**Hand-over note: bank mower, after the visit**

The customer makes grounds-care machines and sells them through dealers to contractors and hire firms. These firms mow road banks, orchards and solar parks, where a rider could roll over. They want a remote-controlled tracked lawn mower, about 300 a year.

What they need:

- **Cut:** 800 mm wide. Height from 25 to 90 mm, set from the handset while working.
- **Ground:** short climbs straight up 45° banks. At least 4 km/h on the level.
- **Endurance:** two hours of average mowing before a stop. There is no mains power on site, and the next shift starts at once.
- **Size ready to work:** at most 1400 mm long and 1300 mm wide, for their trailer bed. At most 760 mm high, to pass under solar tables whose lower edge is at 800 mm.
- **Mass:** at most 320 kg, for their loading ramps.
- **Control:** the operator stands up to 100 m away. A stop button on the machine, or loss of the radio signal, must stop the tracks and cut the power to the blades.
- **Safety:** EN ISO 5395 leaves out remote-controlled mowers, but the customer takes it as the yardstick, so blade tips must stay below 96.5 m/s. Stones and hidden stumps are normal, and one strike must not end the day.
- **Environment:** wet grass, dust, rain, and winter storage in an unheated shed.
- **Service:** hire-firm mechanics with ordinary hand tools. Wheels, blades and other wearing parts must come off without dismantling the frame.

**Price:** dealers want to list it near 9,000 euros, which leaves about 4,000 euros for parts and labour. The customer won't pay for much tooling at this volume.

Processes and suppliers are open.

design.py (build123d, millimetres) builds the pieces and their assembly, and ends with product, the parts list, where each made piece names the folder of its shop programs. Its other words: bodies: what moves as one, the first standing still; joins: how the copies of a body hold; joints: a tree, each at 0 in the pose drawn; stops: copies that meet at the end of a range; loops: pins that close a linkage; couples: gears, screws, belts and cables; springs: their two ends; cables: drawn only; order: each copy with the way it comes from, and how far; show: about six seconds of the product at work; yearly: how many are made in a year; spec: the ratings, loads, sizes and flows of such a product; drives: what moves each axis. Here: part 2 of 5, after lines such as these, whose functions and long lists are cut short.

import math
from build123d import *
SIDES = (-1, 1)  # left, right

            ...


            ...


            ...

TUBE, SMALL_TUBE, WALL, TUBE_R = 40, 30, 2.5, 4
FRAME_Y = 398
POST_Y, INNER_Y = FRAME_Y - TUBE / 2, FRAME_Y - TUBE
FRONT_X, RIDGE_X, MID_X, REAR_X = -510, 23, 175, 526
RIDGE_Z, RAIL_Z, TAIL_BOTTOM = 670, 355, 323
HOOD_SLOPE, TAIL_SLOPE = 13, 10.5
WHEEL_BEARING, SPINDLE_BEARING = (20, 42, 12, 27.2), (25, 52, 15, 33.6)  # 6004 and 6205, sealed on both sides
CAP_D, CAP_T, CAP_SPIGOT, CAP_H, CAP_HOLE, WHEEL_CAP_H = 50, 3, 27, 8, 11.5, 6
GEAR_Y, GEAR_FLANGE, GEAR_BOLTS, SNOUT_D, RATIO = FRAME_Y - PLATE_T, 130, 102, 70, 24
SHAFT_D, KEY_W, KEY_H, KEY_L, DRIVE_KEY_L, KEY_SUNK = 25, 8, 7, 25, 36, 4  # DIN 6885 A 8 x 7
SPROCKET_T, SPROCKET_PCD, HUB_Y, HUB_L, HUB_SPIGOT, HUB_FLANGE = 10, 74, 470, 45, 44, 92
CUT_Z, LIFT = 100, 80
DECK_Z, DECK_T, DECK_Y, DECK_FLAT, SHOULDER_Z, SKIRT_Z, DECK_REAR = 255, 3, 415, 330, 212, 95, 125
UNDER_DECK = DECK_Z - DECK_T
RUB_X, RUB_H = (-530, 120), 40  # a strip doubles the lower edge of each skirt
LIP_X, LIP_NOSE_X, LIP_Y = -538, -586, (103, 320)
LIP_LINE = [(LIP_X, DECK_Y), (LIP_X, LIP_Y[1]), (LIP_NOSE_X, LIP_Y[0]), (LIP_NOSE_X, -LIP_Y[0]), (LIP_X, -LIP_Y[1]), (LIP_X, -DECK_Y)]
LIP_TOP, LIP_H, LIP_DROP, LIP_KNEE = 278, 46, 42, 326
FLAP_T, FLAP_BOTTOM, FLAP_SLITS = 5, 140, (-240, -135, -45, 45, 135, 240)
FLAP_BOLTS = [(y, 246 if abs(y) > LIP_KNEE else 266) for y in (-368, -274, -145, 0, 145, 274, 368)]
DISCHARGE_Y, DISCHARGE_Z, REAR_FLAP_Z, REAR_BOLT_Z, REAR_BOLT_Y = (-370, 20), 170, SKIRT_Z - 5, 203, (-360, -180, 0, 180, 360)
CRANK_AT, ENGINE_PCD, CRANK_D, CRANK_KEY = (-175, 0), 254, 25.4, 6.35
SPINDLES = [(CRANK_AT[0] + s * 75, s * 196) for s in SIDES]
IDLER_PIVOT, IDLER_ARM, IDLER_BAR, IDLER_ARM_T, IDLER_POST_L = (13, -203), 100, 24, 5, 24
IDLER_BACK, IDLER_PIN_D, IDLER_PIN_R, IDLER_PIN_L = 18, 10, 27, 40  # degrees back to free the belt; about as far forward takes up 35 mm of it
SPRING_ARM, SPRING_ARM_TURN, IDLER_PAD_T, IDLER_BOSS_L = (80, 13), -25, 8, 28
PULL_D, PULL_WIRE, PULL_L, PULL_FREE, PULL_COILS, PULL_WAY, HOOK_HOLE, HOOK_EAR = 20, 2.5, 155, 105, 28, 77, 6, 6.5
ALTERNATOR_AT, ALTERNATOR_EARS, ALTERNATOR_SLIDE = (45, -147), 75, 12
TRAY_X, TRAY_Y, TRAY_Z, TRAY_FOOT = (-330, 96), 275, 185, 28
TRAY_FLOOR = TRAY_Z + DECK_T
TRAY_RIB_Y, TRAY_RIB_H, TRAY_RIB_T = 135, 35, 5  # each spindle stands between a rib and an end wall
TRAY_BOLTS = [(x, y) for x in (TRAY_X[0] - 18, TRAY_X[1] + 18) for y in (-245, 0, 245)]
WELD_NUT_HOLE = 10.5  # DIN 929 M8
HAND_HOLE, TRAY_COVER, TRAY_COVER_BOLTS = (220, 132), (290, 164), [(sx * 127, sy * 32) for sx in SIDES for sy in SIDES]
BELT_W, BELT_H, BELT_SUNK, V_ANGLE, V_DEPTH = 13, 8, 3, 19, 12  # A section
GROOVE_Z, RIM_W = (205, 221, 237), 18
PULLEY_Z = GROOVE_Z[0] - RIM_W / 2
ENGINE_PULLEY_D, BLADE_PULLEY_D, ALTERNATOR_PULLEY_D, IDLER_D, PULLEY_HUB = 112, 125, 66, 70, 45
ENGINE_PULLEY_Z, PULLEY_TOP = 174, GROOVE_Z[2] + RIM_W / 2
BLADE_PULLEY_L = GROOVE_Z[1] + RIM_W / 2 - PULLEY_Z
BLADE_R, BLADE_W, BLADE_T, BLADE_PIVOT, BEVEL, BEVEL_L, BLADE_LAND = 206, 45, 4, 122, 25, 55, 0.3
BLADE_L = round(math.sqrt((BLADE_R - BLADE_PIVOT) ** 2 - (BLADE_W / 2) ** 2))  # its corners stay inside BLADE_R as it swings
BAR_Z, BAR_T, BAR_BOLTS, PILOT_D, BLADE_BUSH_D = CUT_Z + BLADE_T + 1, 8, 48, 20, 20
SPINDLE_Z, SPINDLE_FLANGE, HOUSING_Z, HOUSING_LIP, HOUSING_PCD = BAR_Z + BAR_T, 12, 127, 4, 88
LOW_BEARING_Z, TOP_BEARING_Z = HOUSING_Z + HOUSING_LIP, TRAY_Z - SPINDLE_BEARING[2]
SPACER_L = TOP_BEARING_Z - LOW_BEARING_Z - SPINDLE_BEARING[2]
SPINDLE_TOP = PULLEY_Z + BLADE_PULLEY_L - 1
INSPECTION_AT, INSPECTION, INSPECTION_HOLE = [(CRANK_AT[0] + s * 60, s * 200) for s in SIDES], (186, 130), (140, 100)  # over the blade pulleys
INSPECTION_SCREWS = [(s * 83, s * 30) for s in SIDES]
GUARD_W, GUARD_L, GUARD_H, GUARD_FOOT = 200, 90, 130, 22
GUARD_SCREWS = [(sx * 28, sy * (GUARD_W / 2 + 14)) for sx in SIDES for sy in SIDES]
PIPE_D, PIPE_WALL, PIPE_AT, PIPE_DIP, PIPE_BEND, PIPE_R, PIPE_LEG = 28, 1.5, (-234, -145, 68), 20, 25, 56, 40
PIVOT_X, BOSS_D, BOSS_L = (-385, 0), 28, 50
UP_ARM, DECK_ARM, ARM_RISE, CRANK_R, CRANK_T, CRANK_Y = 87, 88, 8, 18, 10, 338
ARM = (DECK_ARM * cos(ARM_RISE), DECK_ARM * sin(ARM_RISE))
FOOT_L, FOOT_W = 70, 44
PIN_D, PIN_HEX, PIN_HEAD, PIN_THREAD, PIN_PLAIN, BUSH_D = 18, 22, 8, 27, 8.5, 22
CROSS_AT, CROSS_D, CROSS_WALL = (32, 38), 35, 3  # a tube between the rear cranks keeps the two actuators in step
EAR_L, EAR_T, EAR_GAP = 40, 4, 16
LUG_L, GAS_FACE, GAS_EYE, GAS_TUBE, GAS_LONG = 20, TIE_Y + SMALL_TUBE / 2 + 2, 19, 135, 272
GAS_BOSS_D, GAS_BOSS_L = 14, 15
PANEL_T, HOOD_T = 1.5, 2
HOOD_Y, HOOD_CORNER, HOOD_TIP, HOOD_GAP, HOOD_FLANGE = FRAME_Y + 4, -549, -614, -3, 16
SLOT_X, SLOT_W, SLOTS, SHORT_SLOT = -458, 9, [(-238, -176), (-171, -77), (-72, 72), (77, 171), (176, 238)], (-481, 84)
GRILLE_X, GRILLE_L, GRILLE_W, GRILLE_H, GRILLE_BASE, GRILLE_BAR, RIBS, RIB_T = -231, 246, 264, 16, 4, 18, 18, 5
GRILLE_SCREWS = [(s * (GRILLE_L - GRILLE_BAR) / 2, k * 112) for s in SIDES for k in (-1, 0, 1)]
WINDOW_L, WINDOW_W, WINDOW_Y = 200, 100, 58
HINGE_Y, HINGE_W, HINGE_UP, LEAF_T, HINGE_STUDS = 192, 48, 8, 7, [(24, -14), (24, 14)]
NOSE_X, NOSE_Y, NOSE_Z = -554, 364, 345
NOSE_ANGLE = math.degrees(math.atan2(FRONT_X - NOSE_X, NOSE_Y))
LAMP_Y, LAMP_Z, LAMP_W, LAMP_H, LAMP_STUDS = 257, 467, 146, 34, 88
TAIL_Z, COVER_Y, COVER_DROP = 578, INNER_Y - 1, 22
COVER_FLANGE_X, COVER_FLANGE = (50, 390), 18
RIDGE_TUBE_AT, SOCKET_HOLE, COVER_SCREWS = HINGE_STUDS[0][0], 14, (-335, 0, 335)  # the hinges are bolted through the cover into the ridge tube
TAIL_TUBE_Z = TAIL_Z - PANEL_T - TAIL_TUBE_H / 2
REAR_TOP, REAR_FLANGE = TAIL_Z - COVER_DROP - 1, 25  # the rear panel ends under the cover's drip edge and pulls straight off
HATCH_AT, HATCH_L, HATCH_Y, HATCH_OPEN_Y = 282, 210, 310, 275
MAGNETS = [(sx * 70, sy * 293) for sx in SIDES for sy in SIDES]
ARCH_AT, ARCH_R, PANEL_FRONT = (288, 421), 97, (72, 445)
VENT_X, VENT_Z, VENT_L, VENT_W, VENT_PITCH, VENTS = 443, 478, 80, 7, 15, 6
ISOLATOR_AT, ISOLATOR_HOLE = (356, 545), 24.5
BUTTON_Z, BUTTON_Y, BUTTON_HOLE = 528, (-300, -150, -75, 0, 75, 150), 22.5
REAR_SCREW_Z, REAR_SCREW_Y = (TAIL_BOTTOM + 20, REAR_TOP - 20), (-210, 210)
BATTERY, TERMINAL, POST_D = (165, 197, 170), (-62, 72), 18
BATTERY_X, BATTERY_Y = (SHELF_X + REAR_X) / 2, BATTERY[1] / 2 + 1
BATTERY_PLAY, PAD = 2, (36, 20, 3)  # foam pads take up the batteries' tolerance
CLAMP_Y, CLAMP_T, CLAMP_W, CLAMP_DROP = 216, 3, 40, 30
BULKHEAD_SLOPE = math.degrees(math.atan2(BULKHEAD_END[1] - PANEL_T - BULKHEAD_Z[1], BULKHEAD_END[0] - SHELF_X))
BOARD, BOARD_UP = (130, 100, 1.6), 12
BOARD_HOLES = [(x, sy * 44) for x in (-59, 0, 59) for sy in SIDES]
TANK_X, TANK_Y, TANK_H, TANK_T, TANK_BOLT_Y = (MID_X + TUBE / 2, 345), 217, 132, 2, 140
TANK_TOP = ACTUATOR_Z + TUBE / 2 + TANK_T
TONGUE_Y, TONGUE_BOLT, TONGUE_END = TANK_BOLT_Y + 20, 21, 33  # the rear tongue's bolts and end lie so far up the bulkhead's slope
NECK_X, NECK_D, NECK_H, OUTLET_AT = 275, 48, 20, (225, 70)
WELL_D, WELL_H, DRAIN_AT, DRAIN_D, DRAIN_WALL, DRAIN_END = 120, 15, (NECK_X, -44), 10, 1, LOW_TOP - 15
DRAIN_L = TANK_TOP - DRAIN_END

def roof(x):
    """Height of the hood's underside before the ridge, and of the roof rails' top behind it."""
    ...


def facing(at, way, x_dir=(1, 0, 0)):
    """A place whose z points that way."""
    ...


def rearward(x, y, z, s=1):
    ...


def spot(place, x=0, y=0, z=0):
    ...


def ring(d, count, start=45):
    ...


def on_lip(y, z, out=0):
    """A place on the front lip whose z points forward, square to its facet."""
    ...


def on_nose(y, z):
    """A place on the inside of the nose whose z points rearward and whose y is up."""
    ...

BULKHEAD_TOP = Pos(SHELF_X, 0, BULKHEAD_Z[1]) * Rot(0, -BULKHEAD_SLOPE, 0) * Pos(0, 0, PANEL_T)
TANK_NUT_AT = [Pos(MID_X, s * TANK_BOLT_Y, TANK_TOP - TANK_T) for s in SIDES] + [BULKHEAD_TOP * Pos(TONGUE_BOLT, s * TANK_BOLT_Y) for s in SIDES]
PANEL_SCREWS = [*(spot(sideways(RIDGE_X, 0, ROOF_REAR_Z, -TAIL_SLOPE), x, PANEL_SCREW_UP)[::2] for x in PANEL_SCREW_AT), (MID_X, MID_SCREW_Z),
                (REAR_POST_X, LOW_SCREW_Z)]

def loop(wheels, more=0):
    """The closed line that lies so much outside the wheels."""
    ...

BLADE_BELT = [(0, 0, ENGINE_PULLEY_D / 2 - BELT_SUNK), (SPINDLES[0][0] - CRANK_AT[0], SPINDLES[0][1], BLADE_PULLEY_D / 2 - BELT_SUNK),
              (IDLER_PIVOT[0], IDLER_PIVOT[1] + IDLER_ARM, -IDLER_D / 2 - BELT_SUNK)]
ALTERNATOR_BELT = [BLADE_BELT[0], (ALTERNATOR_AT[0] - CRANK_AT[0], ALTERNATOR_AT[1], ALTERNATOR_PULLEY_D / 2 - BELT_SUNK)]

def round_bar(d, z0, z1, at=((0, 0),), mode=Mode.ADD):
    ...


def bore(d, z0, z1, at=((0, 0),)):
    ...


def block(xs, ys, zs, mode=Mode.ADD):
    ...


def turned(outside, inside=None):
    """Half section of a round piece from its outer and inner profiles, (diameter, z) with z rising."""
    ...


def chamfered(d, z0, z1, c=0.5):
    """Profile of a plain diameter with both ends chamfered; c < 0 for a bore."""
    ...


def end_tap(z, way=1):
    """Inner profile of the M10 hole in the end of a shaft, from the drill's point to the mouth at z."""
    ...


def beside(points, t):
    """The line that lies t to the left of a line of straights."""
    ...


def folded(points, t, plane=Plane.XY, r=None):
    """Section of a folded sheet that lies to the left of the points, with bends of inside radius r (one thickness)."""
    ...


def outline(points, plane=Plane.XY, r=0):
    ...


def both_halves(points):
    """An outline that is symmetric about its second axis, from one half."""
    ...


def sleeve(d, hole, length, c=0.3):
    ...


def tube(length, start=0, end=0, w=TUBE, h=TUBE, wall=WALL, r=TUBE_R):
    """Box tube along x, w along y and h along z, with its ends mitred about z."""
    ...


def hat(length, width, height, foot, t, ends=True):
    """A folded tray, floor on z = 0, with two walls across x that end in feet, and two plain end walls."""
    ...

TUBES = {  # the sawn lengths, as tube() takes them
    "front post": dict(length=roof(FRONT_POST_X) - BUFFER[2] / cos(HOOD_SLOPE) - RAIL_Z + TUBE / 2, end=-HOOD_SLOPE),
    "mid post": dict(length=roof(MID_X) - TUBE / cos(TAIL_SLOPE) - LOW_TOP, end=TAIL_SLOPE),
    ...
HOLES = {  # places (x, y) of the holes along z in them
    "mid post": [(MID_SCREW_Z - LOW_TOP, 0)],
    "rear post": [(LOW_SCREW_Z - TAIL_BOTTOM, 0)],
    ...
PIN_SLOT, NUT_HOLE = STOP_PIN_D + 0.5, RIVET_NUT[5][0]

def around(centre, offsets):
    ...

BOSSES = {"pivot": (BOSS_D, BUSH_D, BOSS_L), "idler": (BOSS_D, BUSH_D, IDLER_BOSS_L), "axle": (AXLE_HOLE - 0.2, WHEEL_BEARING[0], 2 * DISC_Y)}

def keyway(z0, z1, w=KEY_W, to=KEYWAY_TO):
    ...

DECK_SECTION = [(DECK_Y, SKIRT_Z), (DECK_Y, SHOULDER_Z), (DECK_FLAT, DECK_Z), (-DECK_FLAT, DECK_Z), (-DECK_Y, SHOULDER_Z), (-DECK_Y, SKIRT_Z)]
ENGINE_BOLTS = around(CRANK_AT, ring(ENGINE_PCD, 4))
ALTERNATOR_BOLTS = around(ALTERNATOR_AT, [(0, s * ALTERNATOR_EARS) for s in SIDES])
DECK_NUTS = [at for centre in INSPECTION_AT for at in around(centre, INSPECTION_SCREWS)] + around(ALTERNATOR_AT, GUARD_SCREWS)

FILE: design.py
def make_deck():
    front = beside(LIP_LINE, DECK_T)
    with BuildPart() as p:
        extrude(folded(DECK_SECTION, DECK_T, Plane.YZ), amount=-LIP_NOSE_X, both=True)
        extrude(outline([(front[0][0], DECK_Y + 5), *front[1:-1], (front[0][0], -DECK_Y - 5), (DECK_REAR, -DECK_Y - 5), (DECK_REAR, DECK_Y + 5)]),
                amount=DECK_Z + 5, mode=Mode.INTERSECT)
        bore(70.5, UNDER_DECK, DECK_Z, [CRANK_AT])  # centres the engine's pilot
        bore(9, UNDER_DECK, DECK_Z, ENGINE_BOLTS)
        bore(WELD_NUT_HOLE, UNDER_DECK, DECK_Z, TRAY_BOLTS)
        bore(NUT_HOLE, UNDER_DECK, DECK_Z, DECK_NUTS)
        with BuildSketch(Plane.XY.offset(UNDER_DECK)):
            with Locations(ALTERNATOR_AT):
                SlotOverall(ALTERNATOR_PULLEY_D + 6 + 2 * ALTERNATOR_SLIDE, ALTERNATOR_PULLEY_D + 6)
            with Locations(*ALTERNATOR_BOLTS):  # the alternator slides to tension its belt; the slots hold its bolts' square necks
                RectangleRounded(9 + 2 * ALTERNATOR_SLIDE, 9, 1)
            with Locations(*INSPECTION_AT):
                RectangleRounded(*INSPECTION_HOLE, 20)
        extrude(amount=DECK_T, mode=Mode.SUBTRACT)
    return p.part


def make_rub_strip():
    with BuildPart() as p:
        with BuildSketch():
            RectangleRounded(RUB_X[1] - RUB_X[0], RUB_H, 10)
        extrude(amount=DECK_T)
    return p.part


def lip_top():
    return [(DECK_Y + 1, LIP_TOP - LIP_DROP), (LIP_KNEE, LIP_TOP)]


def make_front_lip():
    with BuildPart() as p:
        extrude(folded(LIP_LINE, DECK_T), amount=LIP_TOP + 5, dir=(0, 0, 1))
        extrude(outline(both_halves([(y, z - LIP_H) for y, z in lip_top()[::-1]] + lip_top()), Plane.YZ), amount=1000, both=True, mode=Mode.INTERSECT)
        with Locations(*[on_lip(y, z) for y, z in FLAP_BOLTS]):
            bore(6.6, -DECK_T - 1, 1)
    return p.part


def make_front_flap():
    with BuildPart() as p:
        extrude(folded(LIP_LINE[::-1], FLAP_T, r=10), amount=LIP_TOP + 5, dir=(0, 0, 1))
        extrude(outline(both_halves([(DECK_Y + 1, FLAP_BOTTOM), *lip_top()]), Plane.YZ), amount=1000, both=True, mode=Mode.INTERSECT)
        with Locations(*[on_lip(y, z) for y, z in FLAP_BOLTS]):
            bore(7, -1, FLAP_T + 1)
        with Locations(*[on_lip(y, FLAP_BOTTOM) for y in FLAP_SLITS]):
            block((-1, LIP_TOP - LIP_H - FLAP_BOTTOM), (-2.5, 2.5), (-1, FLAP_T + 1), Mode.SUBTRACT)
    return p.part


def make_rear_lip():
    with BuildPart() as p:
        with BuildSketch():
            add(outline(DECK_SECTION))
            with Locations((sum(DISCHARGE_Y) / 2, SKIRT_Z)):
                RectangleRounded(DISCHARGE_Y[1] - DISCHARGE_Y[0], 2 * (DISCHARGE_Z - SKIRT_Z), 20, mode=Mode.SUBTRACT)
        extrude(amount=DECK_T)
        bore(6.6, 0, DECK_T, [(y, REAR_BOLT_Z) for y in REAR_BOLT_Y])
    return p.part


def make_rear_flap():
    with BuildPart() as p:
        extrude(outline(both_halves([(DECK_Y - 5, REAR_FLAP_Z), (DECK_Y - 5, REAR_BOLT_Z + 12)]), r=3), amount=FLAP_T)
        bore(7, 0, FLAP_T, [(y, REAR_BOLT_Z) for y in REAR_BOLT_Y])
    return p.part


def make_hanger_post():
    with BuildPart() as p:
        add(tube(**TUBES["hanger post"]))
        bore(BUSH_D, -TUBE, TUBE, HOLES["hanger post"])
    return p.part


def make_hanger_foot():
    """Spreads a post's pull over the deck's sheet."""
    with BuildPart() as p:
        with BuildSketch():
            RectangleRounded(FOOT_L, FOOT_W, 6)
        extrude(amount=EAR_T)
    return p.part


HOUSING_BOLTS = [at for centre in SPINDLES for at in around(centre, ring(HOUSING_PCD, 4))]
HAND_HOLE_BOLTS = around(CRANK_AT, TRAY_COVER_BOLTS)
IDLER_PIVOT_AT = [Pos(*CRANK_AT) * Rot(0, 0, turn) * Pos(*IDLER_PIVOT) for turn in (0, 180)]
IDLER_PIN_TURN = 90 - IDLER_BACK - math.degrees(math.asin((IDLER_BAR + IDLER_PIN_D) / 2 / IDLER_PIN_R))
IDLER_PIN_AT = ring(2 * IDLER_PIN_R, 1, IDLER_PIN_TURN)[0]
HOOK_AT, IDLER_HOLE = spot(Rot(0, 0, SPRING_ARM_TURN), *SPRING_ARM)[:2], 12.1


def make_belt_tray():
    """Closes the belts in from below, and carries the spindles and idlers."""
    with BuildPart() as p:
        with Locations((sum(TRAY_X) / 2, 0)):
            add(hat(TRAY_X[1] - TRAY_X[0], 2 * TRAY_Y, UNDER_DECK - TRAY_Z, TRAY_FOOT, DECK_T))
        bore(SPINDLE_BEARING[1] - 6, 0, DECK_T, SPINDLES)  # its rim keeps the upper bearing in
        bore(9, 0, DECK_Z, TRAY_BOLTS + HOUSING_BOLTS)
        bore(WELD_NUT_HOLE, 0, DECK_T, HAND_HOLE_BOLTS)
        bore(IDLER_HOLE + 0.4, 0, DECK_T, [spot(place)[:2] for place in IDLER_PIVOT_AT])
        bore(IDLER_PIN_D + 0.5, 0, DECK_T, [spot(place, *IDLER_PIN_AT)[:2] for place in IDLER_PIVOT_AT])
        with BuildSketch():
            with Locations(CRANK_AT):
                RectangleRounded(*HAND_HOLE, 30)
        extrude(amount=DECK_T, mode=Mode.SUBTRACT)
    return p.part


def make_tray_rib():
    half = (TRAY_X[1] - TRAY_X[0]) / 2 - 2 * DECK_T
    with BuildPart() as p:
        extrude(outline(both_halves([(half, 0), (half, -10), (half - 50, -TRAY_RIB_H)])), amount=TRAY_RIB_T / 2, both=True)
    return p.part


def make_idler_pad():
    """Seats the idler arm's bolt, and holds the pin that stops the arm both ways."""
    with BuildPart() as p:
        extrude(Face(loop([(0, 0, 18), (*IDLER_PIN_AT, 13)])), amount=IDLER_PAD_T)
        bore(IDLER_HOLE, 0, IDLER_PAD_T)
        bore(IDLER_PIN_D, 0, IDLER_PAD_T, [IDLER_PIN_AT])
    return p.part


def make_idler_arm():
    """The idler is bolted to its long leg and the spring hooks into an ear on the short one."""
    with BuildPart() as p:
        with BuildSketch():
            Circle(BOSS_D / 2 + 6)
            for length, turn in ((IDLER_ARM, 90), (SPRING_ARM[0], SPRING_ARM_TURN)):
                with Locations(Rot(0, 0, turn) * Pos(length / 2, 0)):
                    SlotCenterToCenter(length, IDLER_BAR)
            with Locations(HOOK_AT):
                Circle(HOOK_EAR)
        extrude(amount=IDLER_ARM_T / 2, both=True)
        bore(BOSS_D + 0.2, -IDLER_ARM_T, IDLER_ARM_T)
        bore(10.5, -IDLER_ARM_T, IDLER_ARM_T, [(0, IDLER_ARM)])
        bore(HOOK_HOLE, -IDLER_ARM_T, IDLER_ARM_T, [HOOK_AT])
    return p.part


def make_idler_boss():
    return sleeve(*BOSSES["idler"], 0.5)


ANCHOR_W, ANCHOR_REACH, ANCHOR_H = 30, 18, sum(GROOVE_Z[:2]) / 2 - TRAY_FLOOR


def make_spring_anchor():
    """Stands on the tray's floor; the hole for the spring's hook is on the z axis, and the spring pulls toward -x."""
    under = ANCHOR_H - DECK_T / 2
    with BuildPart() as p:
        extrude(folded([(-HOOK_EAR, under), (ANCHOR_REACH, under), (ANCHOR_REACH, 0)], DECK_T, Plane.XZ), amount=ANCHOR_W / 2, both=True)
        half = [(-HOOK_EAR, HOOK_EAR / 2), (0, HOOK_EAR), (ANCHOR_REACH - 2 * DECK_T, ANCHOR_W / 2), (ANCHOR_REACH + DECK_T, ANCHOR_W / 2)]
        extrude(outline(half + [(x, -y) for x, y in half[::-1]]), amount=2 * ANCHOR_H, mode=Mode.INTERSECT)
        bore(HOOK_HOLE, under, under + DECK_T)
    return p.part


def make_idler_spring():
    with BuildPart() as p:
        round_bar(PULL_D, 0, PULL_L)
        bore(PULL_D - 2 * PULL_WIRE, 0, PULL_L)
    return p.part


def make_tail_pipe():
    """Starts along z in the muffler's outlet, and bends toward x."""
    with BuildPart() as p:
        with BuildLine(Plane.XZ) as path:
            first = Line((0, 0), (0, PIPE_LEG))
            bend = JernArc(first @ 1, (0, 1), PIPE_R, -PIPE_BEND)
            Line(bend @ 1, bend @ 1 + (bend % 1) * PIPE_LEG)
        with BuildSketch():
            Circle(PIPE_D / 2)
            Circle(PIPE_D / 2 - PIPE_WALL, mode=Mode.SUBTRACT)
        sweep(path=path.line)
    return p.part


def make_tray_cover():
    """Closes the hand hole under the engine pulley, through which the belts go in and out."""
    with BuildPart() as p:
        with BuildSketch():
            RectangleRounded(*TRAY_COVER, 15)
        extrude(amount=DECK_T)
        bore(CAP_D + 6, 0, DECK_T)
        bore(9, 0, DECK_T, TRAY_COVER_BOLTS)
    return p.part


def make_inspection_plate():
    with BuildPart() as p:
        with BuildSketch():
            RectangleRounded(*INSPECTION, 8)
        extrude(amount=HOOD_T)
        bore(5.5, 0, HOOD_T, INSPECTION_SCREWS)
    return p.part


def make_alternator_guard():
    with BuildPart() as p:
        add(hat(GUARD_W, GUARD_L, GUARD_H, GUARD_FOOT, HOOD_T, ends=False))
        bore(5.5, 0, GUARD_H, [(y, x) for x, y in GUARD_SCREWS])
        with BuildSketch():
            with GridLocations(18, 0, 7, 1):
                SlotOverall(60, 8, rotation=90)
        extrude(amount=HOOD_T, mode=Mode.SUBTRACT)
    return p.part


def v_groove(d, z):
    """Profile of a groove for an A-section belt."""
    floor = BELT_W / 2 - V_DEPTH * tan(V_ANGLE)
    return [(d, z - BELT_W / 2), (d - 2 * V_DEPTH, z - floor), (d - 2 * V_DEPTH, z + floor), (d, z + BELT_W / 2)]


def pulley_rim(d, z0, z1, grooves):
    return [(d - 1, z0), (d, z0 + 0.5), *[corner for z in grooves for corner in v_groove(d, z)], (d, z1 - 0.5), (d - 1, z1)]


ENGINE_PULLEY_L = PULLEY_TOP - ENGINE_PULLEY_Z
ENGINE_PULLEY_GROOVES = [z - ENGINE_PULLEY_Z for z in GROOVE_Z]
ENGINE_PULLEY_OUT = [(PULLEY_HUB - 1, 0), (PULLEY_HUB, 0.5), (PULLEY_HUB, PULLEY_Z - ENGINE_PULLEY_Z),
                     *pulley_rim(ENGINE_PULLEY_D, PULLEY_Z - ENGINE_PULLEY_Z, ENGINE_PULLEY_L, ENGINE_PULLEY_GROOVES)]
ENGINE_PULLEY_IN, CRANK_KEYWAY = chamfered(CRANK_D, 0, ENGINE_PULLEY_L, -0.5), CRANK_D / 2 + CRANK_KEY / 2 + 0.2
BLADE_PULLEY_OUT = [*pulley_rim(BLADE_PULLEY_D, 0, RIM_W, [RIM_W / 2]), (PULLEY_HUB, RIM_W), (PULLEY_HUB, BLADE_PULLEY_L - 0.5),
                    (PULLEY_HUB - 1, BLADE_PULLEY_L)]
BLADE_PULLEY_IN = chamfered(SHAFT_D, 0, BLADE_PULLEY_L, -0.5)


def make_engine_pulley():
    with BuildPart() as p:
        revolve(turned(ENGINE_PULLEY_OUT, ENGINE_PULLEY_IN), Axis.Z)
        keyway(0, ENGINE_PULLEY_L, CRANK_KEY, CRANK_KEYWAY)
    return p.part


def make_blade_pulley():
    """Its groove lies off the middle: turned over, it meets the engine's second groove."""
    with BuildPart() as p:
        revolve(turned(BLADE_PULLEY_OUT, BLADE_PULLEY_IN), Axis.Z)
        keyway(0, BLADE_PULLEY_L)
    return p.part


def belt(wheels):
    path, half = loop(wheels), BELT_W / 2 - 0.03
    along = path.tangent_at(0)
    back, belly = (BELT_SUNK, half), (BELT_SUNK - BELT_H, half - BELT_H * tan(V_ANGLE))
    with BuildPart() as p:
        sweep(outline([back, belly, (belly[0], -belly[1]), (back[0], -back[1])], Plane(path.position_at(0), (along.Y, -along.X, 0), -along)), path)
    return p.part


def make_blade_belt():
    return belt(BLADE_BELT)


def make_alternator_belt():
    return belt(ALTERNATOR_BELT)


HOUSING_L, HOUSING_FLANGE = TRAY_Z - HOUSING_Z, 12
HOUSING_OUT = [(64, 0), (68, 2), (68, HOUSING_L - HOUSING_FLANGE), *chamfered(108, HOUSING_L - HOUSING_FLANGE, HOUSING_L)]
HOUSING_IN = [(44, 0), (44, HOUSING_LIP), (SPINDLE_BEARING[1], HOUSING_LIP), (SPINDLE_BEARING[1], HOUSING_L - 0.5), (SPINDLE_BEARING[1] + 1, HOUSING_L)]


def make_spindle_housing():
    with BuildPart() as p:
        revolve(turned(HOUSING_OUT, HOUSING_IN), Axis.Z)
        bore(8, 0, HOUSING_L, ring(HOUSING_PCD, 4))
    return p.part


SPINDLE_L, SPINDLE_KEY_Z = SPINDLE_TOP - SPINDLE_Z, PULLEY_Z + BLADE_PULLEY_L / 2 - 1 - SPINDLE_Z
SPINDLE_OUT = [(PILOT_D - 1, -6), (PILOT_D, -5.5), (PILOT_D, 0), *chamfered(70, 0, SPINDLE_FLANGE), (32, SPINDLE_FLANGE), (32, LOW_BEARING_Z - SPINDLE_Z),
               (SHAFT_D, LOW_BEARING_Z - SPINDLE_Z),
               (SHAFT_D, TRAY_Z - SPINDLE_Z + 1), (SHAFT_D - 0.04, TRAY_Z - SPINDLE_Z + 2), (SHAFT_D - 0.04, SPINDLE_L - 1), (SHAFT_D - 2, SPINDLE_L)]
BAR_SCREWS = [(s * BAR_BOLTS / 2, 0) for s in SIDES]


def key_shape(z, w=KEY_W, length=KEY_L, sunk=SHAFT_D / 2 - KEY_SUNK):
    """Floor of a round-ended key seat on the +x side of a shaft along z."""
    with BuildSketch(Plane((sunk, 0, z), (0, 0, 1), (1, 0, 0))) as seat:
        SlotOverall(length, w)
    return seat.sketch


def make_spindle():
    """Its flange drives the blade bar and keeps grass out of the housing."""
    with BuildPart() as p:
        revolve(turned(SPINDLE_OUT, [(0, -6)] + end_tap(SPINDLE_L)), Axis.Z)
        extrude(key_shape(SPINDLE_KEY_Z), amount=KEY_H, mode=Mode.SUBTRACT)
        bore(10, 0, SPINDLE_FLANGE, BAR_SCREWS)
    return p.part


SPACERS = {"inner": (32, SHAFT_D + 0.25, SPACER_L), "outer": (SPINDLE_BEARING[1] - 0.2, 46, SPACER_L), "pulley": (32, SHAFT_D + 0.25, PULLEY_Z - TRAY_Z)}


def make_inner_spacer():
    return sleeve(*SPACERS["inner"])


def make_outer_spacer():
    return sleeve(*SPACERS["outer"])


def make_pulley_spacer():
    return sleeve(*SPACERS["pulley"])


def make_blade_bar():
    with BuildPart() as p:
        extrude(outline(both_halves([(45, -32), (BLADE_PIVOT + 20, -20), (BLADE_PIVOT + 20, 20), (45, 32)]), r=14), amount=BAR_T)
        bore(PILOT_D + 0.3, 0, BAR_T)
        bore(10.5, 0, BAR_T, BAR_SCREWS + [(s * BLADE_PIVOT, 0) for s in SIDES])
    return p.part


def make_blade():
    """Swings back on its bush when it strikes a stone. It turns clockwise from above, so its -y edge cuts."""
    edge, land = -BLADE_W / 2, BLADE_LAND
    with BuildPart() as p:
        with BuildSketch():
            Circle(BLADE_W / 2)
            Rectangle(BLADE_L, BLADE_W, align=(Align.MIN, Align.CENTER))
            Circle(BLADE_BUSH_D / 2 + 0.2, mode=Mode.SUBTRACT)
        extrude(amount=BLADE_T)
        extrude(outline([(edge, land), (edge + BLADE_T / tan(BEVEL), land + BLADE_T), (edge, land + BLADE_T)], Plane.YZ.offset(BLADE_L - BEVEL_L)),
                amount=BEVEL_L, dir=(1, 0, 0), mode=Mode.SUBTRACT)
    return p.part


BLADE_BUSH_Z = CUT_Z - 3
BLADE_BUSH_L = BAR_Z - BLADE_BUSH_Z
BLADE_BUSH_OUT = [(29, 0), (30, 0.5), (30, 3), (BLADE_BUSH_D, 3), (BLADE_BUSH_D, BLADE_BUSH_L - 0.5), (BLADE_BUSH_D - 1, BLADE_BUSH_L)]
BLADE_BUSH_IN = [(22.4, 0), (10.5, 5.95), (10.5, BLADE_BUSH_L)]  # countersunk for ISO 10642 M10


def make_blade_bush():
    with BuildPart() as p:
        revolve(turned(BLADE_BUSH_OUT, BLADE_BUSH_IN), Axis.Z)
    return p.part


# ---- Lift
CRANK_PINS, CRANK_HOLE = [(0, 0), ARM, (0, UP_ARM)], 12.1


def make_bell_crank():
    with BuildPart() as p:
        extrude(Face(loop([(x, y, CRANK_R) for x, y in CRANK_PINS])), amount=CRANK_T / 2, both=True)
        extrude(outline([(14, 16), (56, 22), (14, 58)], r=5), amount=CRANK_T, both=True, mode=Mode.SUBTRACT)
        bore(CRANK_HOLE, -CRANK_T, CRANK_T, CRANK_PINS)
    return p.part


def make_rear_crank():
    with BuildPart() as p:
        extrude(Face(loop([(x, y, CRANK_R) for x, y in CRANK_PINS])), amount=CRANK_T / 2, both=True)
        bore(CROSS_D + 0.3, -CRANK_T, CRANK_T, [CROSS_AT])
        bore(CRANK_HOLE, -CRANK_T, CRANK_T, CRANK_PINS)
    return p.part


CROSS_L = 2 * CRANK_Y - 6


def make_cross_shaft():
    with BuildPart() as p:
        round_bar(CROSS_D, 0, CROSS_L)
        bore(CROSS_D - 2 * CROSS_WALL, 0, CROSS_L)
    return p.part


def make_tie_bar():
    with BuildPart() as p:
        add(tube(**TUBES["tie bar"]))
        bore(BUSH_D, -TUBE, TUBE, HOLES["tie pins"])
        bore(GAS_BOSS_D + 0.25, 0, TUBE, HOLES["tie stud"])
    return p.part


def pin_profile(grip):
    """Shank of a shoulder bolt: M12 that runs out in a plain 12 inside the crank, then the journal, which allows for the 0.04 that a bush closes when pressed in."""
    return [(9.6, -PIN_THREAD), (12, 1.2 - PIN_THREAD), (12, 0), (PIN_D - 0.7, 0), (PIN_D - 0.1, 0.3), (PIN_D - 0.1, grip)]


def shoulder_bolt(grip):
    with BuildPart() as p:
        revolve(turned(pin_profile(grip)), Axis.Z)
        with BuildSketch(Plane.XY.offset(grip)):
            RegularPolygon(PIN_HEX / 2, 6, major_radius=False)
        extrude(amount=PIN_HEAD)
        revolve(turned([(30, -PIN_THREAD), (30, grip + PIN_HEAD - (30 - PIN_HEX + 1) / 2 * tan(30)), (PIN_HEX - 1, grip + PIN_HEAD)]), Axis.Z,
                mode=Mode.INTERSECT)
    return p.part


LONG_GRIP, SHORT_GRIP, BUSH_TIGHT = BOSS_L + 2, SMALL_TUBE + 2, 0.05


def make_pivot_bolt():
    return shoulder_bolt(LONG_GRIP)


def make_link_bolt():
    return shoulder_bolt(SHORT_GRIP)


def make_pivot_bush():
    return sleeve(BUSH_D + BUSH_TIGHT, PIN_D, LONG_GRIP - 0.6, 0.5)


def make_link_bush():
    return sleeve(BUSH_D + BUSH_TIGHT, PIN_D, SHORT_GRIP - 0.6, 0.5)


# ---- Body
def make_hood():
    with BuildPart() as p:
        drop = HOOD_T - HOOD_FLANGE
        extrude(folded([(HOOD_Y, drop), (HOOD_Y, HOOD_T), (-HOOD_Y, HOOD_T), (-HOOD_Y, drop)], HOOD_T, Plane.YZ), amount=HOOD_TIP, dir=(1, 0, 0))
        plan = [(HOOD_GAP, HOOD_Y + 1), (HOOD_CORNER, HOOD_Y + 1), (HOOD_CORNER, HOOD_Y - 6)]
        extrude(outline(plan + [(HOOD_TIP, 0)] + [(x, -y) for x, y in plan[::-1]]), amount=2 * HOOD_FLANGE, both=True, mode=Mode.INTERSECT)
        with BuildSketch():
            for a, b in SLOTS:
                with Locations((SLOT_X, (a + b) / 2)):
                    RectangleRounded(SLOT_W, b - a, 2)
            with Locations((SHORT_SLOT[0], 0)):
                RectangleRounded(SLOT_W, SHORT_SLOT[1], 2)
            with Locations(*[(GRILLE_X, s * WINDOW_Y) for s in SIDES]):
                RectangleRounded(WINDOW_L, WINDOW_W, 10)
        extrude(amount=HOOD_T, mode=Mode.SUBTRACT)
        bore(5.5, 0, HOOD_T, around((GRILLE_X, 0), GRILLE_SCREWS) + [(-x, s * HINGE_Y + y) for s in SIDES for x, y in HINGE_STUDS])
    return p.part


def make_hood_stiffener():
    with BuildPart() as p:
        extrude(folded([(0, -18), (0, 0), (-22, 0)], HOOD_T, Plane.XZ), amount=INNER_Y - 25, both=True)
    return p.part


def grille_section():
    """An extruded comb: two edge bars and the ribs between them, on a base."""
    half, bar_h = GRILLE_L / 2, GRILLE_H - 4
    gap = (GRILLE_L - 2 * GRILLE_BAR - RIBS * RIB_T) / (RIBS + 1)
    points = [(half, bar_h), (half, 0), (-half, 0), (-half, bar_h), (GRILLE_BAR - half, bar_h), (GRILLE_BAR - half, GRILLE_BASE)]
    for k in range(RIBS):
        x = GRILLE_BAR - half + gap + k * (gap + RIB_T)
        points += [(x, GRILLE_BASE), (x + 0.7, GRILLE_H), (x + RIB_T - 0.7, GRILLE_H), (x + RIB_T, GRILLE_BASE)]
    return points + [(half - GRILLE_BAR, GRILLE_BASE), (half - GRILLE_BAR, bar_h)]


def make_grille():
    """Two windows milled through its base let the engine breathe between the ribs."""
    with BuildPart() as p:
        extrude(outline(grille_section(), Plane.XZ), amount=GRILLE_W / 2, both=True)
        with BuildSketch():
            with Locations(*[(0, s * WINDOW_Y) for s in SIDES]):
                RectangleRounded(WINDOW_L, WINDOW_W, 10)
        extrude(amount=GRILLE_BASE + 1, mode=Mode.SUBTRACT)
        bore(5.5, 0, GRILLE_H, GRILLE_SCREWS)
    return p.part


def make_nose():
    with BuildPart() as p:
        extrude(folded([(FRONT_X, -NOSE_Y), (NOSE_X, 0), (FRONT_X, NOSE_Y)], PANEL_T, Plane.XY.offset(NOSE_Z)), amount=roof(FRONT_X) - NOSE_Z, dir=(0, 0, 1))
        low, rise = roof(NOSE_X - PANEL_T) - 1, sin(NOSE_ANGLE) * tan(HOOD_SLOPE)
        for s in SIDES:  # the top edge follows the hood
            extrude(outline([(-s, 0), (s * 2, 0), (s * 380, 378 * rise), (s * 380, 30), (-s, 30)], Plane(on_nose(s * 1e-6, low))), amount=5, both=True,
                    mode=Mode.SUBTRACT)
        with BuildSketch(*[Plane(on_nose(s * LAMP_Y, LAMP_Z)) for s in SIDES]):
            RectangleRounded(LAMP_W, LAMP_H, 3)
            with Locations(*[(s * LAMP_STUDS, 0) for s in SIDES]):
                Circle(5 / 2)
        extrude(amount=5, both=True, mode=Mode.SUBTRACT)
    return p.part


COVER_BACK = REAR_X + 2 * PANEL_T


def make_rear_cover():
    """Slopes down between the roof rails, runs level, and drips clear of the rear panel; a flange stiffens each side of the hatch."""
    level, back = TAIL_Z - RIDGE_Z, COVER_BACK - RIDGE_X
    slope, (first, last) = Rot(0, HOOD_SLOPE, 0), COVER_FLANGE_X
    with BuildPart() as p:
        extrude(folded([(back, level - COVER_DROP), (back, level), (-level / tan(HOOD_SLOPE), level), (4, -4 * tan(HOOD_SLOPE))], PANEL_T, Plane.XZ),
                amount=COVER_Y, both=True)
        with Locations(slope):
            for s in SIDES:
                block((first - 2, last + 2), (s * (COVER_Y - 5), s * (COVER_Y + 1)), (-5, 1), Mode.SUBTRACT)
        extrude(slope * folded(both_halves([(COVER_Y, -COVER_FLANGE), (COVER_Y, 0)]), PANEL_T, Plane.YZ.offset(first)), amount=last - first, dir=Plane(slope).x_dir)
        with Locations(slope):
            bore(5.5, -5, 1, [(x, s * HINGE_Y + y) for s in SIDES for x, y in HINGE_STUDS])
            bore(15.2, -5, 1, around((HATCH_AT, 0), MAGNETS))
        with BuildSketch(Plane(slope)):
            with Locations((HATCH_AT, 0)):
                RectangleRounded(HATCH_L + 1, 2 * HATCH_OPEN_Y, 1)
        extrude(amount=5, both=True, mode=Mode.SUBTRACT)
        with Locations(*[rearward(back, y, TAIL_TUBE_Z - RIDGE_Z) for y in COVER_SCREWS]):
            bore(5.5, -5, 1)
    return p.part


def make_hatch():
    """Over the filler cap and batteries: its flanges drop into the opening, and magnets hold its ends."""
    half = HATCH_L / 2
    with BuildPart() as p:
        extrude(folded([(half, -12), (half, PANEL_T), (-half, PANEL_T), (-half, -12)], PANEL_T, Plane.XZ), amount=HATCH_OPEN_Y - 1.5, both=True)
        with BuildSketch():
            RectangleRounded(HATCH_L - 4 * PANEL_T, 2 * HATCH_Y, 15)
        extrude(amount=PANEL_T)
        with BuildSketch():
            with Locations((half - 24, 0)):
                SlotOverall(70, 18, rotation=90)
        extrude(amount=PANEL_T, mode=Mode.SUBTRACT)
    return p.part


def make_side_panel():
    top_front, arch_back = RIDGE_X + 13, ARCH_AT[0] + ARCH_R
    with BuildPart() as p:
        with BuildSketch():
            add(outline([(top_front, roof(top_front) - 1), PANEL_FRONT, (ARCH_AT[0], PANEL_FRONT[1]), (ARCH_AT[0], ARCH_AT[1]), (arch_back, ARCH_AT[1]),
                         (arch_back, TAIL_BOTTOM), (REAR_X, TAIL_BOTTOM), (REAR_X, roof(REAR_X) - 1)]))
            with Locations(ARCH_AT):
                Circle(ARCH_R, mode=Mode.SUBTRACT)
            with Locations((VENT_X, VENT_Z)):
                with GridLocations(0, VENT_PITCH, 1, VENTS):
                    SlotOverall(VENT_L, VENT_W, mode=Mode.SUBTRACT)
        extrude(amount=PANEL_T / 2, both=True)
        bore(5.5, -PANEL_T, PANEL_T, PANEL_SCREWS)
        bore(ISOLATOR_HOLE, -PANEL_T, PANEL_T, [ISOLATOR_AT])
    return p.part


REAR_SCREWS = [(y, REAR_SCREW_Z[0]) for y in REAR_SCREW_Y] + [(s * POST_Y, z) for s in SIDES for z in REAR_SCREW_Z]


def make_rear_panel():
    """A flange between the posts stiffens its top edge behind the buttons."""
    with BuildPart() as p:
        extrude(outline(both_halves([(FRAME_Y, TAIL_BOTTOM), (FRAME_Y, REAR_TOP - 4)]), r=3), amount=PANEL_T)
        extrude(folded([(REAR_TOP - 10, PANEL_T), (REAR_TOP, PANEL_T), (REAR_TOP, -REAR_FLANGE)][::-1], PANEL_T, Plane.YZ), amount=INNER_Y - 3, both=True)
        bore(5.5, 0, PANEL_T, REAR_SCREWS)
        bore(BUTTON_HOLE, 0, PANEL_T, [(y, BUTTON_Z) for y in BUTTON_Y])
    return p.part

# ---- Fuel tank, 8 litres: two folded channels welded together
def make_tank_top():
    """The tank hangs by its two tongues: one lies on the tank tube, the other on the bulkhead's slope."""
    x, _, z = spot(BULKHEAD_TOP, TONGUE_END)
    rise = z - TANK_TOP + TANK_T
    with BuildPart() as p:
        extrude(folded([(TANK_Y, -TANK_H), (TANK_Y, 0), (-TANK_Y, 0), (-TANK_Y, -TANK_H)], TANK_T, Plane.YZ.offset(TANK_X[0])), amount=TANK_X[1] - TANK_X[0],
                dir=(1, 0, 0))
        block((MID_X - 15, TANK_X[0]), (-TONGUE_Y, TONGUE_Y), (-TANK_T, 0))
        extrude(folded([(TANK_X[1], -TANK_T), (x - rise / tan(BULKHEAD_SLOPE), -TANK_T), (x, rise - TANK_T)], TANK_T, Plane.XZ), amount=TONGUE_Y, both=True)
        with Locations(*[Pos(0, 0, -TANK_TOP) * place for place in TANK_NUT_AT]):
            bore(9, 0, TANK_T)
        bore(NECK_D - 8, -TANK_T, 0, [(NECK_X, 0)])
        bore(DRAIN_D + 0.2, -TANK_T, 0, [DRAIN_AT])
    return p.part


def make_tank_bottom():
    with BuildPart() as p:
        extrude(folded([(TANK_X[0], -TANK_T), (TANK_X[0], -TANK_H), (TANK_X[1], -TANK_H), (TANK_X[1], -TANK_T)], TANK_T, Plane.XZ), amount=TANK_Y - TANK_T,
                both=True)
        fillet(p.edges().filter_by(Axis.X).group_by(Axis.Z)[-1], TANK_T)
        bore(8.2, -TANK_H, TANK_T - TANK_H, [OUTLET_AT])
        bore(DRAIN_D + 0.2, -TANK_H, TANK_T - TANK_H, [DRAIN_AT])
    return p.part


NECK_OUT = [(NECK_D, 0), (NECK_D, 8), (NECK_D - 3, 8), (NECK_D - 3, 12), (NECK_D, 12), (NECK_D, NECK_H + 3), (NECK_D - 3, NECK_H + 4.5)]
NECK_IN = chamfered(NECK_D - 10, 0, NECK_OUT[-1][1], -0.5)
OUTLET_OUT = [(7.4, -TANK_T), (8, 0.3 - TANK_T), (8, 0), (14, 0), (14, 4), (8, 4), (8, 19), (9, 19), (9, 21), (7, 24)]  # barbed for a hose of 8 mm bore


def make_filler_neck():
    """M48 x 2 for the cap."""
    with BuildPart() as p:
        revolve(turned(NECK_OUT, NECK_IN), Axis.Z)
    return p.part


def make_filler_well():
    """Stands round the neck and catches what is spilt."""
    with BuildPart() as p:
        round_bar(WELL_D, 0, WELL_H)
        bore(WELL_D - 2 * TANK_T, 0, WELL_H)
    return p.part


def make_drain_tube():
    """Leads from the well through the tank and the belly plate to the ground, between the motors."""
    with BuildPart() as p:
        round_bar(DRAIN_D, 0, DRAIN_L)
        bore(DRAIN_D - 2 * DRAIN_WALL, 0, DRAIN_L)
    return p.part


def make_tank_outlet():
    with BuildPart() as p:
        revolve(turned(OUTLET_OUT), Axis.Z)
        bore(4.5, -TANK_T, 24)
    return p.part


def make_battery_clamp():
    """A strap over both batteries and down their ends; two rods draw it down."""
    end = BATTERY_Y + BATTERY[1] / 2 + BATTERY_PLAY
    with BuildPart() as p:
        extrude(folded(both_halves([(end, 0), (end, -CLAMP_DROP), (CLAMP_Y + 10, -CLAMP_DROP)][::-1])[::-1], CLAMP_T, Plane.YZ), amount=CLAMP_W / 2, both=True)
        bore(6.6, -CLAMP_DROP, 0, [(0, s * CLAMP_Y) for s in SIDES])
    return p.part


def make_control_board():
    with BuildPart() as p:
        Box(*BOARD, align=(Align.CENTER, Align.CENTER, Align.MIN))
        bore(3.2, 0, BOARD[2], BOARD_HOLES)
    return p.part


# ---- Bought units, by their outsides
ENGINE_H, FLYWHEEL_Z, FUEL_INLET = 313, 195, (-150, 150, 110)
CRANK_END, CRANK_KEY_Z, CRANK_KEY_L = ENGINE_PULLEY_Z + 1.5 - DECK_Z, -42, 50
CRANK_TAP, CRANK_BOLT_L = (11.11, 1.27), 32  # 7/16-20 UNF, as on SAE J609 shafts
PIPE = facing(PIPE_AT, (-cos(PIPE_DIP), 0, -sin(PIPE_DIP)), (-sin(PIPE_DIP), 0, cos(PIPE_DIP)))


def make_engine_block():
    """Sump with its pilot and four M8 holes on 254, crankcase, finned barrel, carburettor and starter motor."""
    with BuildPart() as p:
        with BuildSketch():
            RectangleRounded(256, 256, 60)
        extrude(amount=40)
        round_bar(70, PULLEY_TOP - DECK_Z + 3, 0)
        round_bar(240, 40, FLYWHEEL_Z - 5)
        block((-235, -100), (-42, 42), (75, 165))
        for k in range(9):
            block((-130 - 11 * k, -126 - 11 * k), (-62, 62), (55, 185))
        with BuildSketch(Plane.YZ.offset(-228)):
            with Locations((0, 120)):
                RectangleRounded(104, 110, 25)
        extrude(amount=-30, taper=10)
        block((-205, -165), (40, 110), (100, 140))
        block((-215, FUEL_INLET[0]), (105, 170), (85, 160))
        block((-205, -165), (-100, -40), (100, 140))
        with Locations(rearward(*FUEL_INLET)):
            round_bar(8, 0, 20)
            round_bar(9, 15, 17)
        round_bar(68, 55, FLYWHEEL_Z - 5, [(70, 130)])
        round_bar(22, 30, 200, [(95, -95)])
        bore(35.2, -10, FLYWHEEL_Z)
        bore(8, 0, 25, ring(ENGINE_PCD, 4))
    return p.part


def make_muffler():
    """With a slotted heat shield round its top, outer side and underside; the outlet is in its front."""
    with BuildPart() as p:
        with BuildSketch(Plane.YZ.offset(-240)):
            with Locations((PIPE_AT[1], 115)):
                RectangleRounded(108, 148, 39)
                RectangleRounded(106, 146, 38, mode=Mode.SUBTRACT)
            with Locations((PIPE_AT[1] + 45, 115)):
                Rectangle(50, 150, mode=Mode.SUBTRACT)
        extrude(amount=120)
        with Locations((-180, PIPE_AT[1] - 54, 115)):
            with GridLocations(16, 0, 7, 1):
                Box(6, 4, 60, mode=Mode.SUBTRACT)
        round_bar(10, 41.5, 188.5, [(x, PIPE_AT[1]) for x in (-205, -140)])
        with BuildSketch(Plane.YZ.offset(-245)):
            with Locations((PIPE_AT[1], 115)):
                RectangleRounded(90, 130, 30)
        extrude(amount=130)
        with Locations(PIPE):
            bore(PIPE_D + 0.2, 0, PIPE_LEG)
            bore(PIPE_D - 2 * PIPE_WALL, -30, 0)
    return p.part


def make_engine_shroud():
    """Fan housing with its finger grille, and the air cleaner."""
    with BuildPart() as p:
        for z, front, r in ((FLYWHEEL_Z - 5, -235, 150), (250, -225, 150), (ENGINE_H - 25, -150, 135)):
            with BuildSketch(Plane.XY.offset(z)):
                with Locations(((front + r) / 2, 0)):
                    RectangleRounded(r - front, 2 * r, r - 35)
        loft(ruled=True)
        round_bar(220, ENGINE_H - 25, ENGINE_H)
        with BuildSketch(Plane.XY.offset(FLYWHEEL_Z - 5)):
            with Locations((-140, 155)):
                RectangleRounded(150, 90, 25)
        extrude(amount=70, taper=5)
        bore(205, FLYWHEEL_Z - 5, ENGINE_H - 4)
        bore(24, FLYWHEEL_Z - 5, 201, [(95, -95)])
        with BuildSketch(Plane.XY.offset(ENGINE_H)):
            with PolarLocations(68, 30):
                Rectangle(62, 6)
        extrude(amount=-4, mode=Mode.SUBTRACT)
    return p.part


def make_crankshaft():
    """With flywheel and fan; its end is 25.4 across, with a 6.35 key, and is tapped 7/16-20."""
    with BuildPart() as p:
        round_bar(CRANK_D - 0.04, CRANK_END, PULLEY_TOP - DECK_Z)
        round_bar(35, PULLEY_TOP - DECK_Z, FLYWHEEL_Z)
        round_bar(190, FLYWHEEL_Z - 4.5, FLYWHEEL_Z + 45)
        with Locations((0, 0, FLYWHEEL_Z + 65)):
            with PolarLocations(72, 12):
                Box(42, 3, 40)
        extrude(key_shape(CRANK_KEY_Z, CRANK_KEY, CRANK_KEY_L, (CRANK_D - CRANK_KEY) / 2), amount=CRANK_KEY, mode=Mode.SUBTRACT)
        bore(CRANK_TAP[0], CRANK_END, CRANK_END + 30)
    return p.part


def make_crank_key():
    with BuildPart() as p:
        extrude(key_shape(0, CRANK_KEY, CRANK_KEY_L, (CRANK_D - CRANK_KEY) / 2), amount=CRANK_KEY)
    return p.part


def make_key(length):
    with BuildPart() as p:
        extrude(key_shape(0, length=length), amount=KEY_H)
    return p.part


ALTERNATOR_H, ALTERNATOR_POSTS, ALTERNATOR_EAR_H = 125, (106, 55), 16  # the plus and minus studs


def make_alternator():
    with BuildPart() as p:
        with BuildSketch():
            SlotOverall(2 * ALTERNATOR_EARS + 26, 26, rotation=90)
        extrude(amount=ALTERNATOR_EAR_H)
        revolve(turned([(96, 0), (120, 20), (120, 45), (116, 45), (116, 75), (120, 75), (120, 105), (104, ALTERNATOR_H)]), Axis.Z)
        with Locations((0, 0, 95)):
            with PolarLocations(59, 16):
                Box(8, 8, 16, mode=Mode.SUBTRACT)
        for z in ALTERNATOR_POSTS:
            block((-66, -50), (-14, 14), (z - 8, z + 8))
            with Locations(rearward(-66, 0, z, -1)):
                round_bar(8, 0, 8)
        bore(17.2, 0, 110)
        bore(89, 30, 85)
        bore(9, 0, ALTERNATOR_EAR_H, [(0, s * ALTERNATOR_EARS) for s in SIDES])
    return p.part


def make_alternator_rotor():
    z = GROOVE_Z[2] - DECK_Z
    with BuildPart() as p:
        revolve(turned([(22, z - 17), (22, z - RIM_W / 2), *pulley_rim(ALTERNATOR_PULLEY_D, z - RIM_W / 2, z + RIM_W / 2, [z]), (26, z + RIM_W / 2), (26, -0.3),
                        (17, -0.3), (17, 31), (88, 31), (88, 84), (17, 84), (17, 109.7)]), Axis.Z)
    return p.part


def make_idler_post():
    """The fixed part of a flat idler, with the wheel's middle on the origin."""
    with BuildPart() as p:
        revolve(turned([(26, -IDLER_POST_L / 2), (26, -7.2), (20, -7.2), (20, 7.2), (26, 7.2), (26, IDLER_POST_L / 2)]), Axis.Z)
        bore(10, -IDLER_POST_L, IDLER_POST_L)
    return p.part


def make_idler_wheel():
    with BuildPart() as p:
        revolve(turned([(IDLER_D + 6, -9), (IDLER_D + 6, -7.5), (IDLER_D, -7.5), (IDLER_D, 7.5), (IDLER_D + 6, 7.5), (IDLER_D + 6, 9)],
                       [(IDLER_D - 4, -9), (IDLER_D - 4, -7), (20.1, -7), (20.1, 7), (IDLER_D - 4, 7), (IDLER_D - 4, 9)]), Axis.Z)
    return p.part


GEAR_L, MOTOR_L, BRAKE_L, GEAR_SEAT = 95, 130, 40, HUB_Y - GEAR_Y
MOTOR_FLANGE, MOTOR_SCREWS, MOTOR_SHAFT = 114, ring(132, 4), 19
GEAR_END, GEAR_KEY_Z = GEAR_SEAT + HUB_L - 1, GEAR_SEAT + HUB_L / 2


def make_gear_case():
    """Square flange with four M10 holes; the snout holds two bearings and a lip seal."""
    with BuildPart() as p:
        with BuildSketch():
            RectangleRounded(GEAR_FLANGE, GEAR_FLANGE, 12)
        extrude(amount=-20)
        round_bar(118, -GEAR_L + 15, -20)
        with BuildSketch(Plane.XY.offset(-GEAR_L)):
            RectangleRounded(MOTOR_FLANGE, MOTOR_FLANGE, 10)
        extrude(amount=15)
        bore(8, -GEAR_L, -GEAR_L + 15, MOTOR_SCREWS)
        revolve(turned([(SNOUT_D, 0), (SNOUT_D, 12), (SNOUT_D - 4, 14), (SNOUT_D - 8, GEAR_SEAT - 6)]), Axis.Z)
        bore(96, -GEAR_L + 4, -20)
        bore(70.1, -GEAR_L, -20)
        bore(35.2, -20, GEAR_SEAT)
        bore(10, -20, 0, ring(GEAR_BOLTS * math.sqrt(2), 4))
    return p.part


def make_gear_output():
    """Planet carrier and keyed shaft."""
    with BuildPart() as p:
        round_bar(92, -GEAR_L + 5, -20.3)
        round_bar(35, -21, GEAR_SEAT)
        revolve(turned([(SHAFT_D - 0.04, GEAR_SEAT), (SHAFT_D - 0.04, GEAR_END - 1), (SHAFT_D - 2, GEAR_END)]), Axis.Z)
        bore(30.2, -GEAR_L, -45)
        bore(10, GEAR_END - 26, GEAR_END)
        extrude(key_shape(GEAR_KEY_Z, length=DRIVE_KEY_L), amount=KEY_H, mode=Mode.SUBTRACT)
    return p.part


def make_gear_input():
    """Sun pinion, bored for the motor's shaft."""
    with BuildPart() as p:
        round_bar(30, -GEAR_L + 6, -47)
        bore(MOTOR_SHAFT, -GEAR_L, -GEAR_L + 36)
    return p.part


def make_motor_stator():
    """Finned case with a 70 mm pilot; the leads leave by a box at its rear."""
    with BuildPart() as p:
        round_bar(100, -GEAR_L - MOTOR_L, -GEAR_L)
        round_bar(70, -GEAR_L, -GEAR_L + 3)
        with BuildSketch(Plane.XY.offset(-GEAR_L)):
            RectangleRounded(MOTOR_FLANGE, MOTOR_FLANGE, 10)
        extrude(amount=-10)
        bore(9, -GEAR_L - 10, -GEAR_L, MOTOR_SCREWS)
        block((45, 68), (-15, 15), (-GEAR_L - MOTOR_L, -GEAR_L - MOTOR_L + 45))
        with Locations((0, 0, -GEAR_L - MOTOR_L / 2 - 5)):
            with PolarLocations(51, 20, 9):
                Box(10, 3, MOTOR_L - 10)
        bore(61, -GEAR_L - MOTOR_L, -GEAR_L - 12)
        bore(MOTOR_SHAFT + 0.2, -GEAR_L - 12, -GEAR_L + 3)
    return p.part


def make_motor_rotor():
    """Magnet rotor; its shaft drives the sun pinion at one end and carries the brake at the other."""
    with BuildPart() as p:
        round_bar(60, -GEAR_L - MOTOR_L + 0.3, -GEAR_L - 12.3)
        round_bar(MOTOR_SHAFT, -GEAR_L - MOTOR_L - 25, -GEAR_L + 35)
    return p.part


def make_motor_brake():
    with BuildPart() as p:
        revolve(turned([(80, -GEAR_L - MOTOR_L - BRAKE_L), (92, -GEAR_L - MOTOR_L - BRAKE_L + 6), (92, -GEAR_L - MOTOR_L)]), Axis.Z)
        bore(MOTOR_SHAFT + 0.2, -GEAR_L - MOTOR_L - 26, -GEAR_L - MOTOR_L)
    return p.part


def make_actuator_case():
    """Rear eye on the origin; the motor lies above the screw tube."""
    with BuildPart() as p:
        with BuildSketch():
            with Locations((-5, 0)):
                SlotOverall(30, 20)
        extrude(amount=EAR_GAP / 2 - 0.3, both=True)
        with BuildSketch(Plane.YZ.offset(-15)):
            with Locations((20, 0)):
                SlotOverall(80, 40)
        extrude(amount=-42)
        with BuildSketch(Plane.YZ.offset(-57)):
            RectangleRounded(34, 32, 8)
        extrude(amount=-108)
        with BuildSketch(Plane.YZ.offset(-57)):
            with Locations((39, 0)):
                Circle(19)
        extrude(amount=-88)
        with Locations(rearward(0, 0, 0, -1)):
            bore(20.2, 35, 170)
        bore(8.2, -20, 20)
    return p.part


def make_actuator_rod():
    with BuildPart() as p:
        with Locations(rearward(0, 0, 0)):
            round_bar(20, -11, 145)
        for s in SIDES:
            block((-12, 20), (-12, 12), (s * (EAR_GAP / 2 - 0.3), s * 12), Mode.SUBTRACT)
        bore(8.2, -20, 20)
    return p.part


GAS_PISTON = 8


def make_gas_tube():
    with BuildPart() as p:
        round_bar(16, -GAS_EYE / 2, GAS_EYE / 2)
        with Locations(rearward(0, 0, 0)):
            round_bar(10, 0, 16)
            round_bar(18, 14, GAS_TUBE)
            bore(15, 20, GAS_TUBE - 5)
            bore(8.2, 20, GAS_TUBE)
        bore(8.1, -GAS_EYE, GAS_EYE)
    return p.part


def make_gas_rod():
    reach = GAS_LONG - (GAS_TUBE - 5)
    with BuildPart() as p:
        round_bar(16, -GAS_EYE / 2, GAS_EYE / 2)
        with Locations(rearward(0, 0, 0, -1)):
            round_bar(8, 0, reach)
            round_bar(14.8, reach, reach + GAS_PISTON)
        bore(8.1, -GAS_EYE, GAS_EYE)
    return p.part
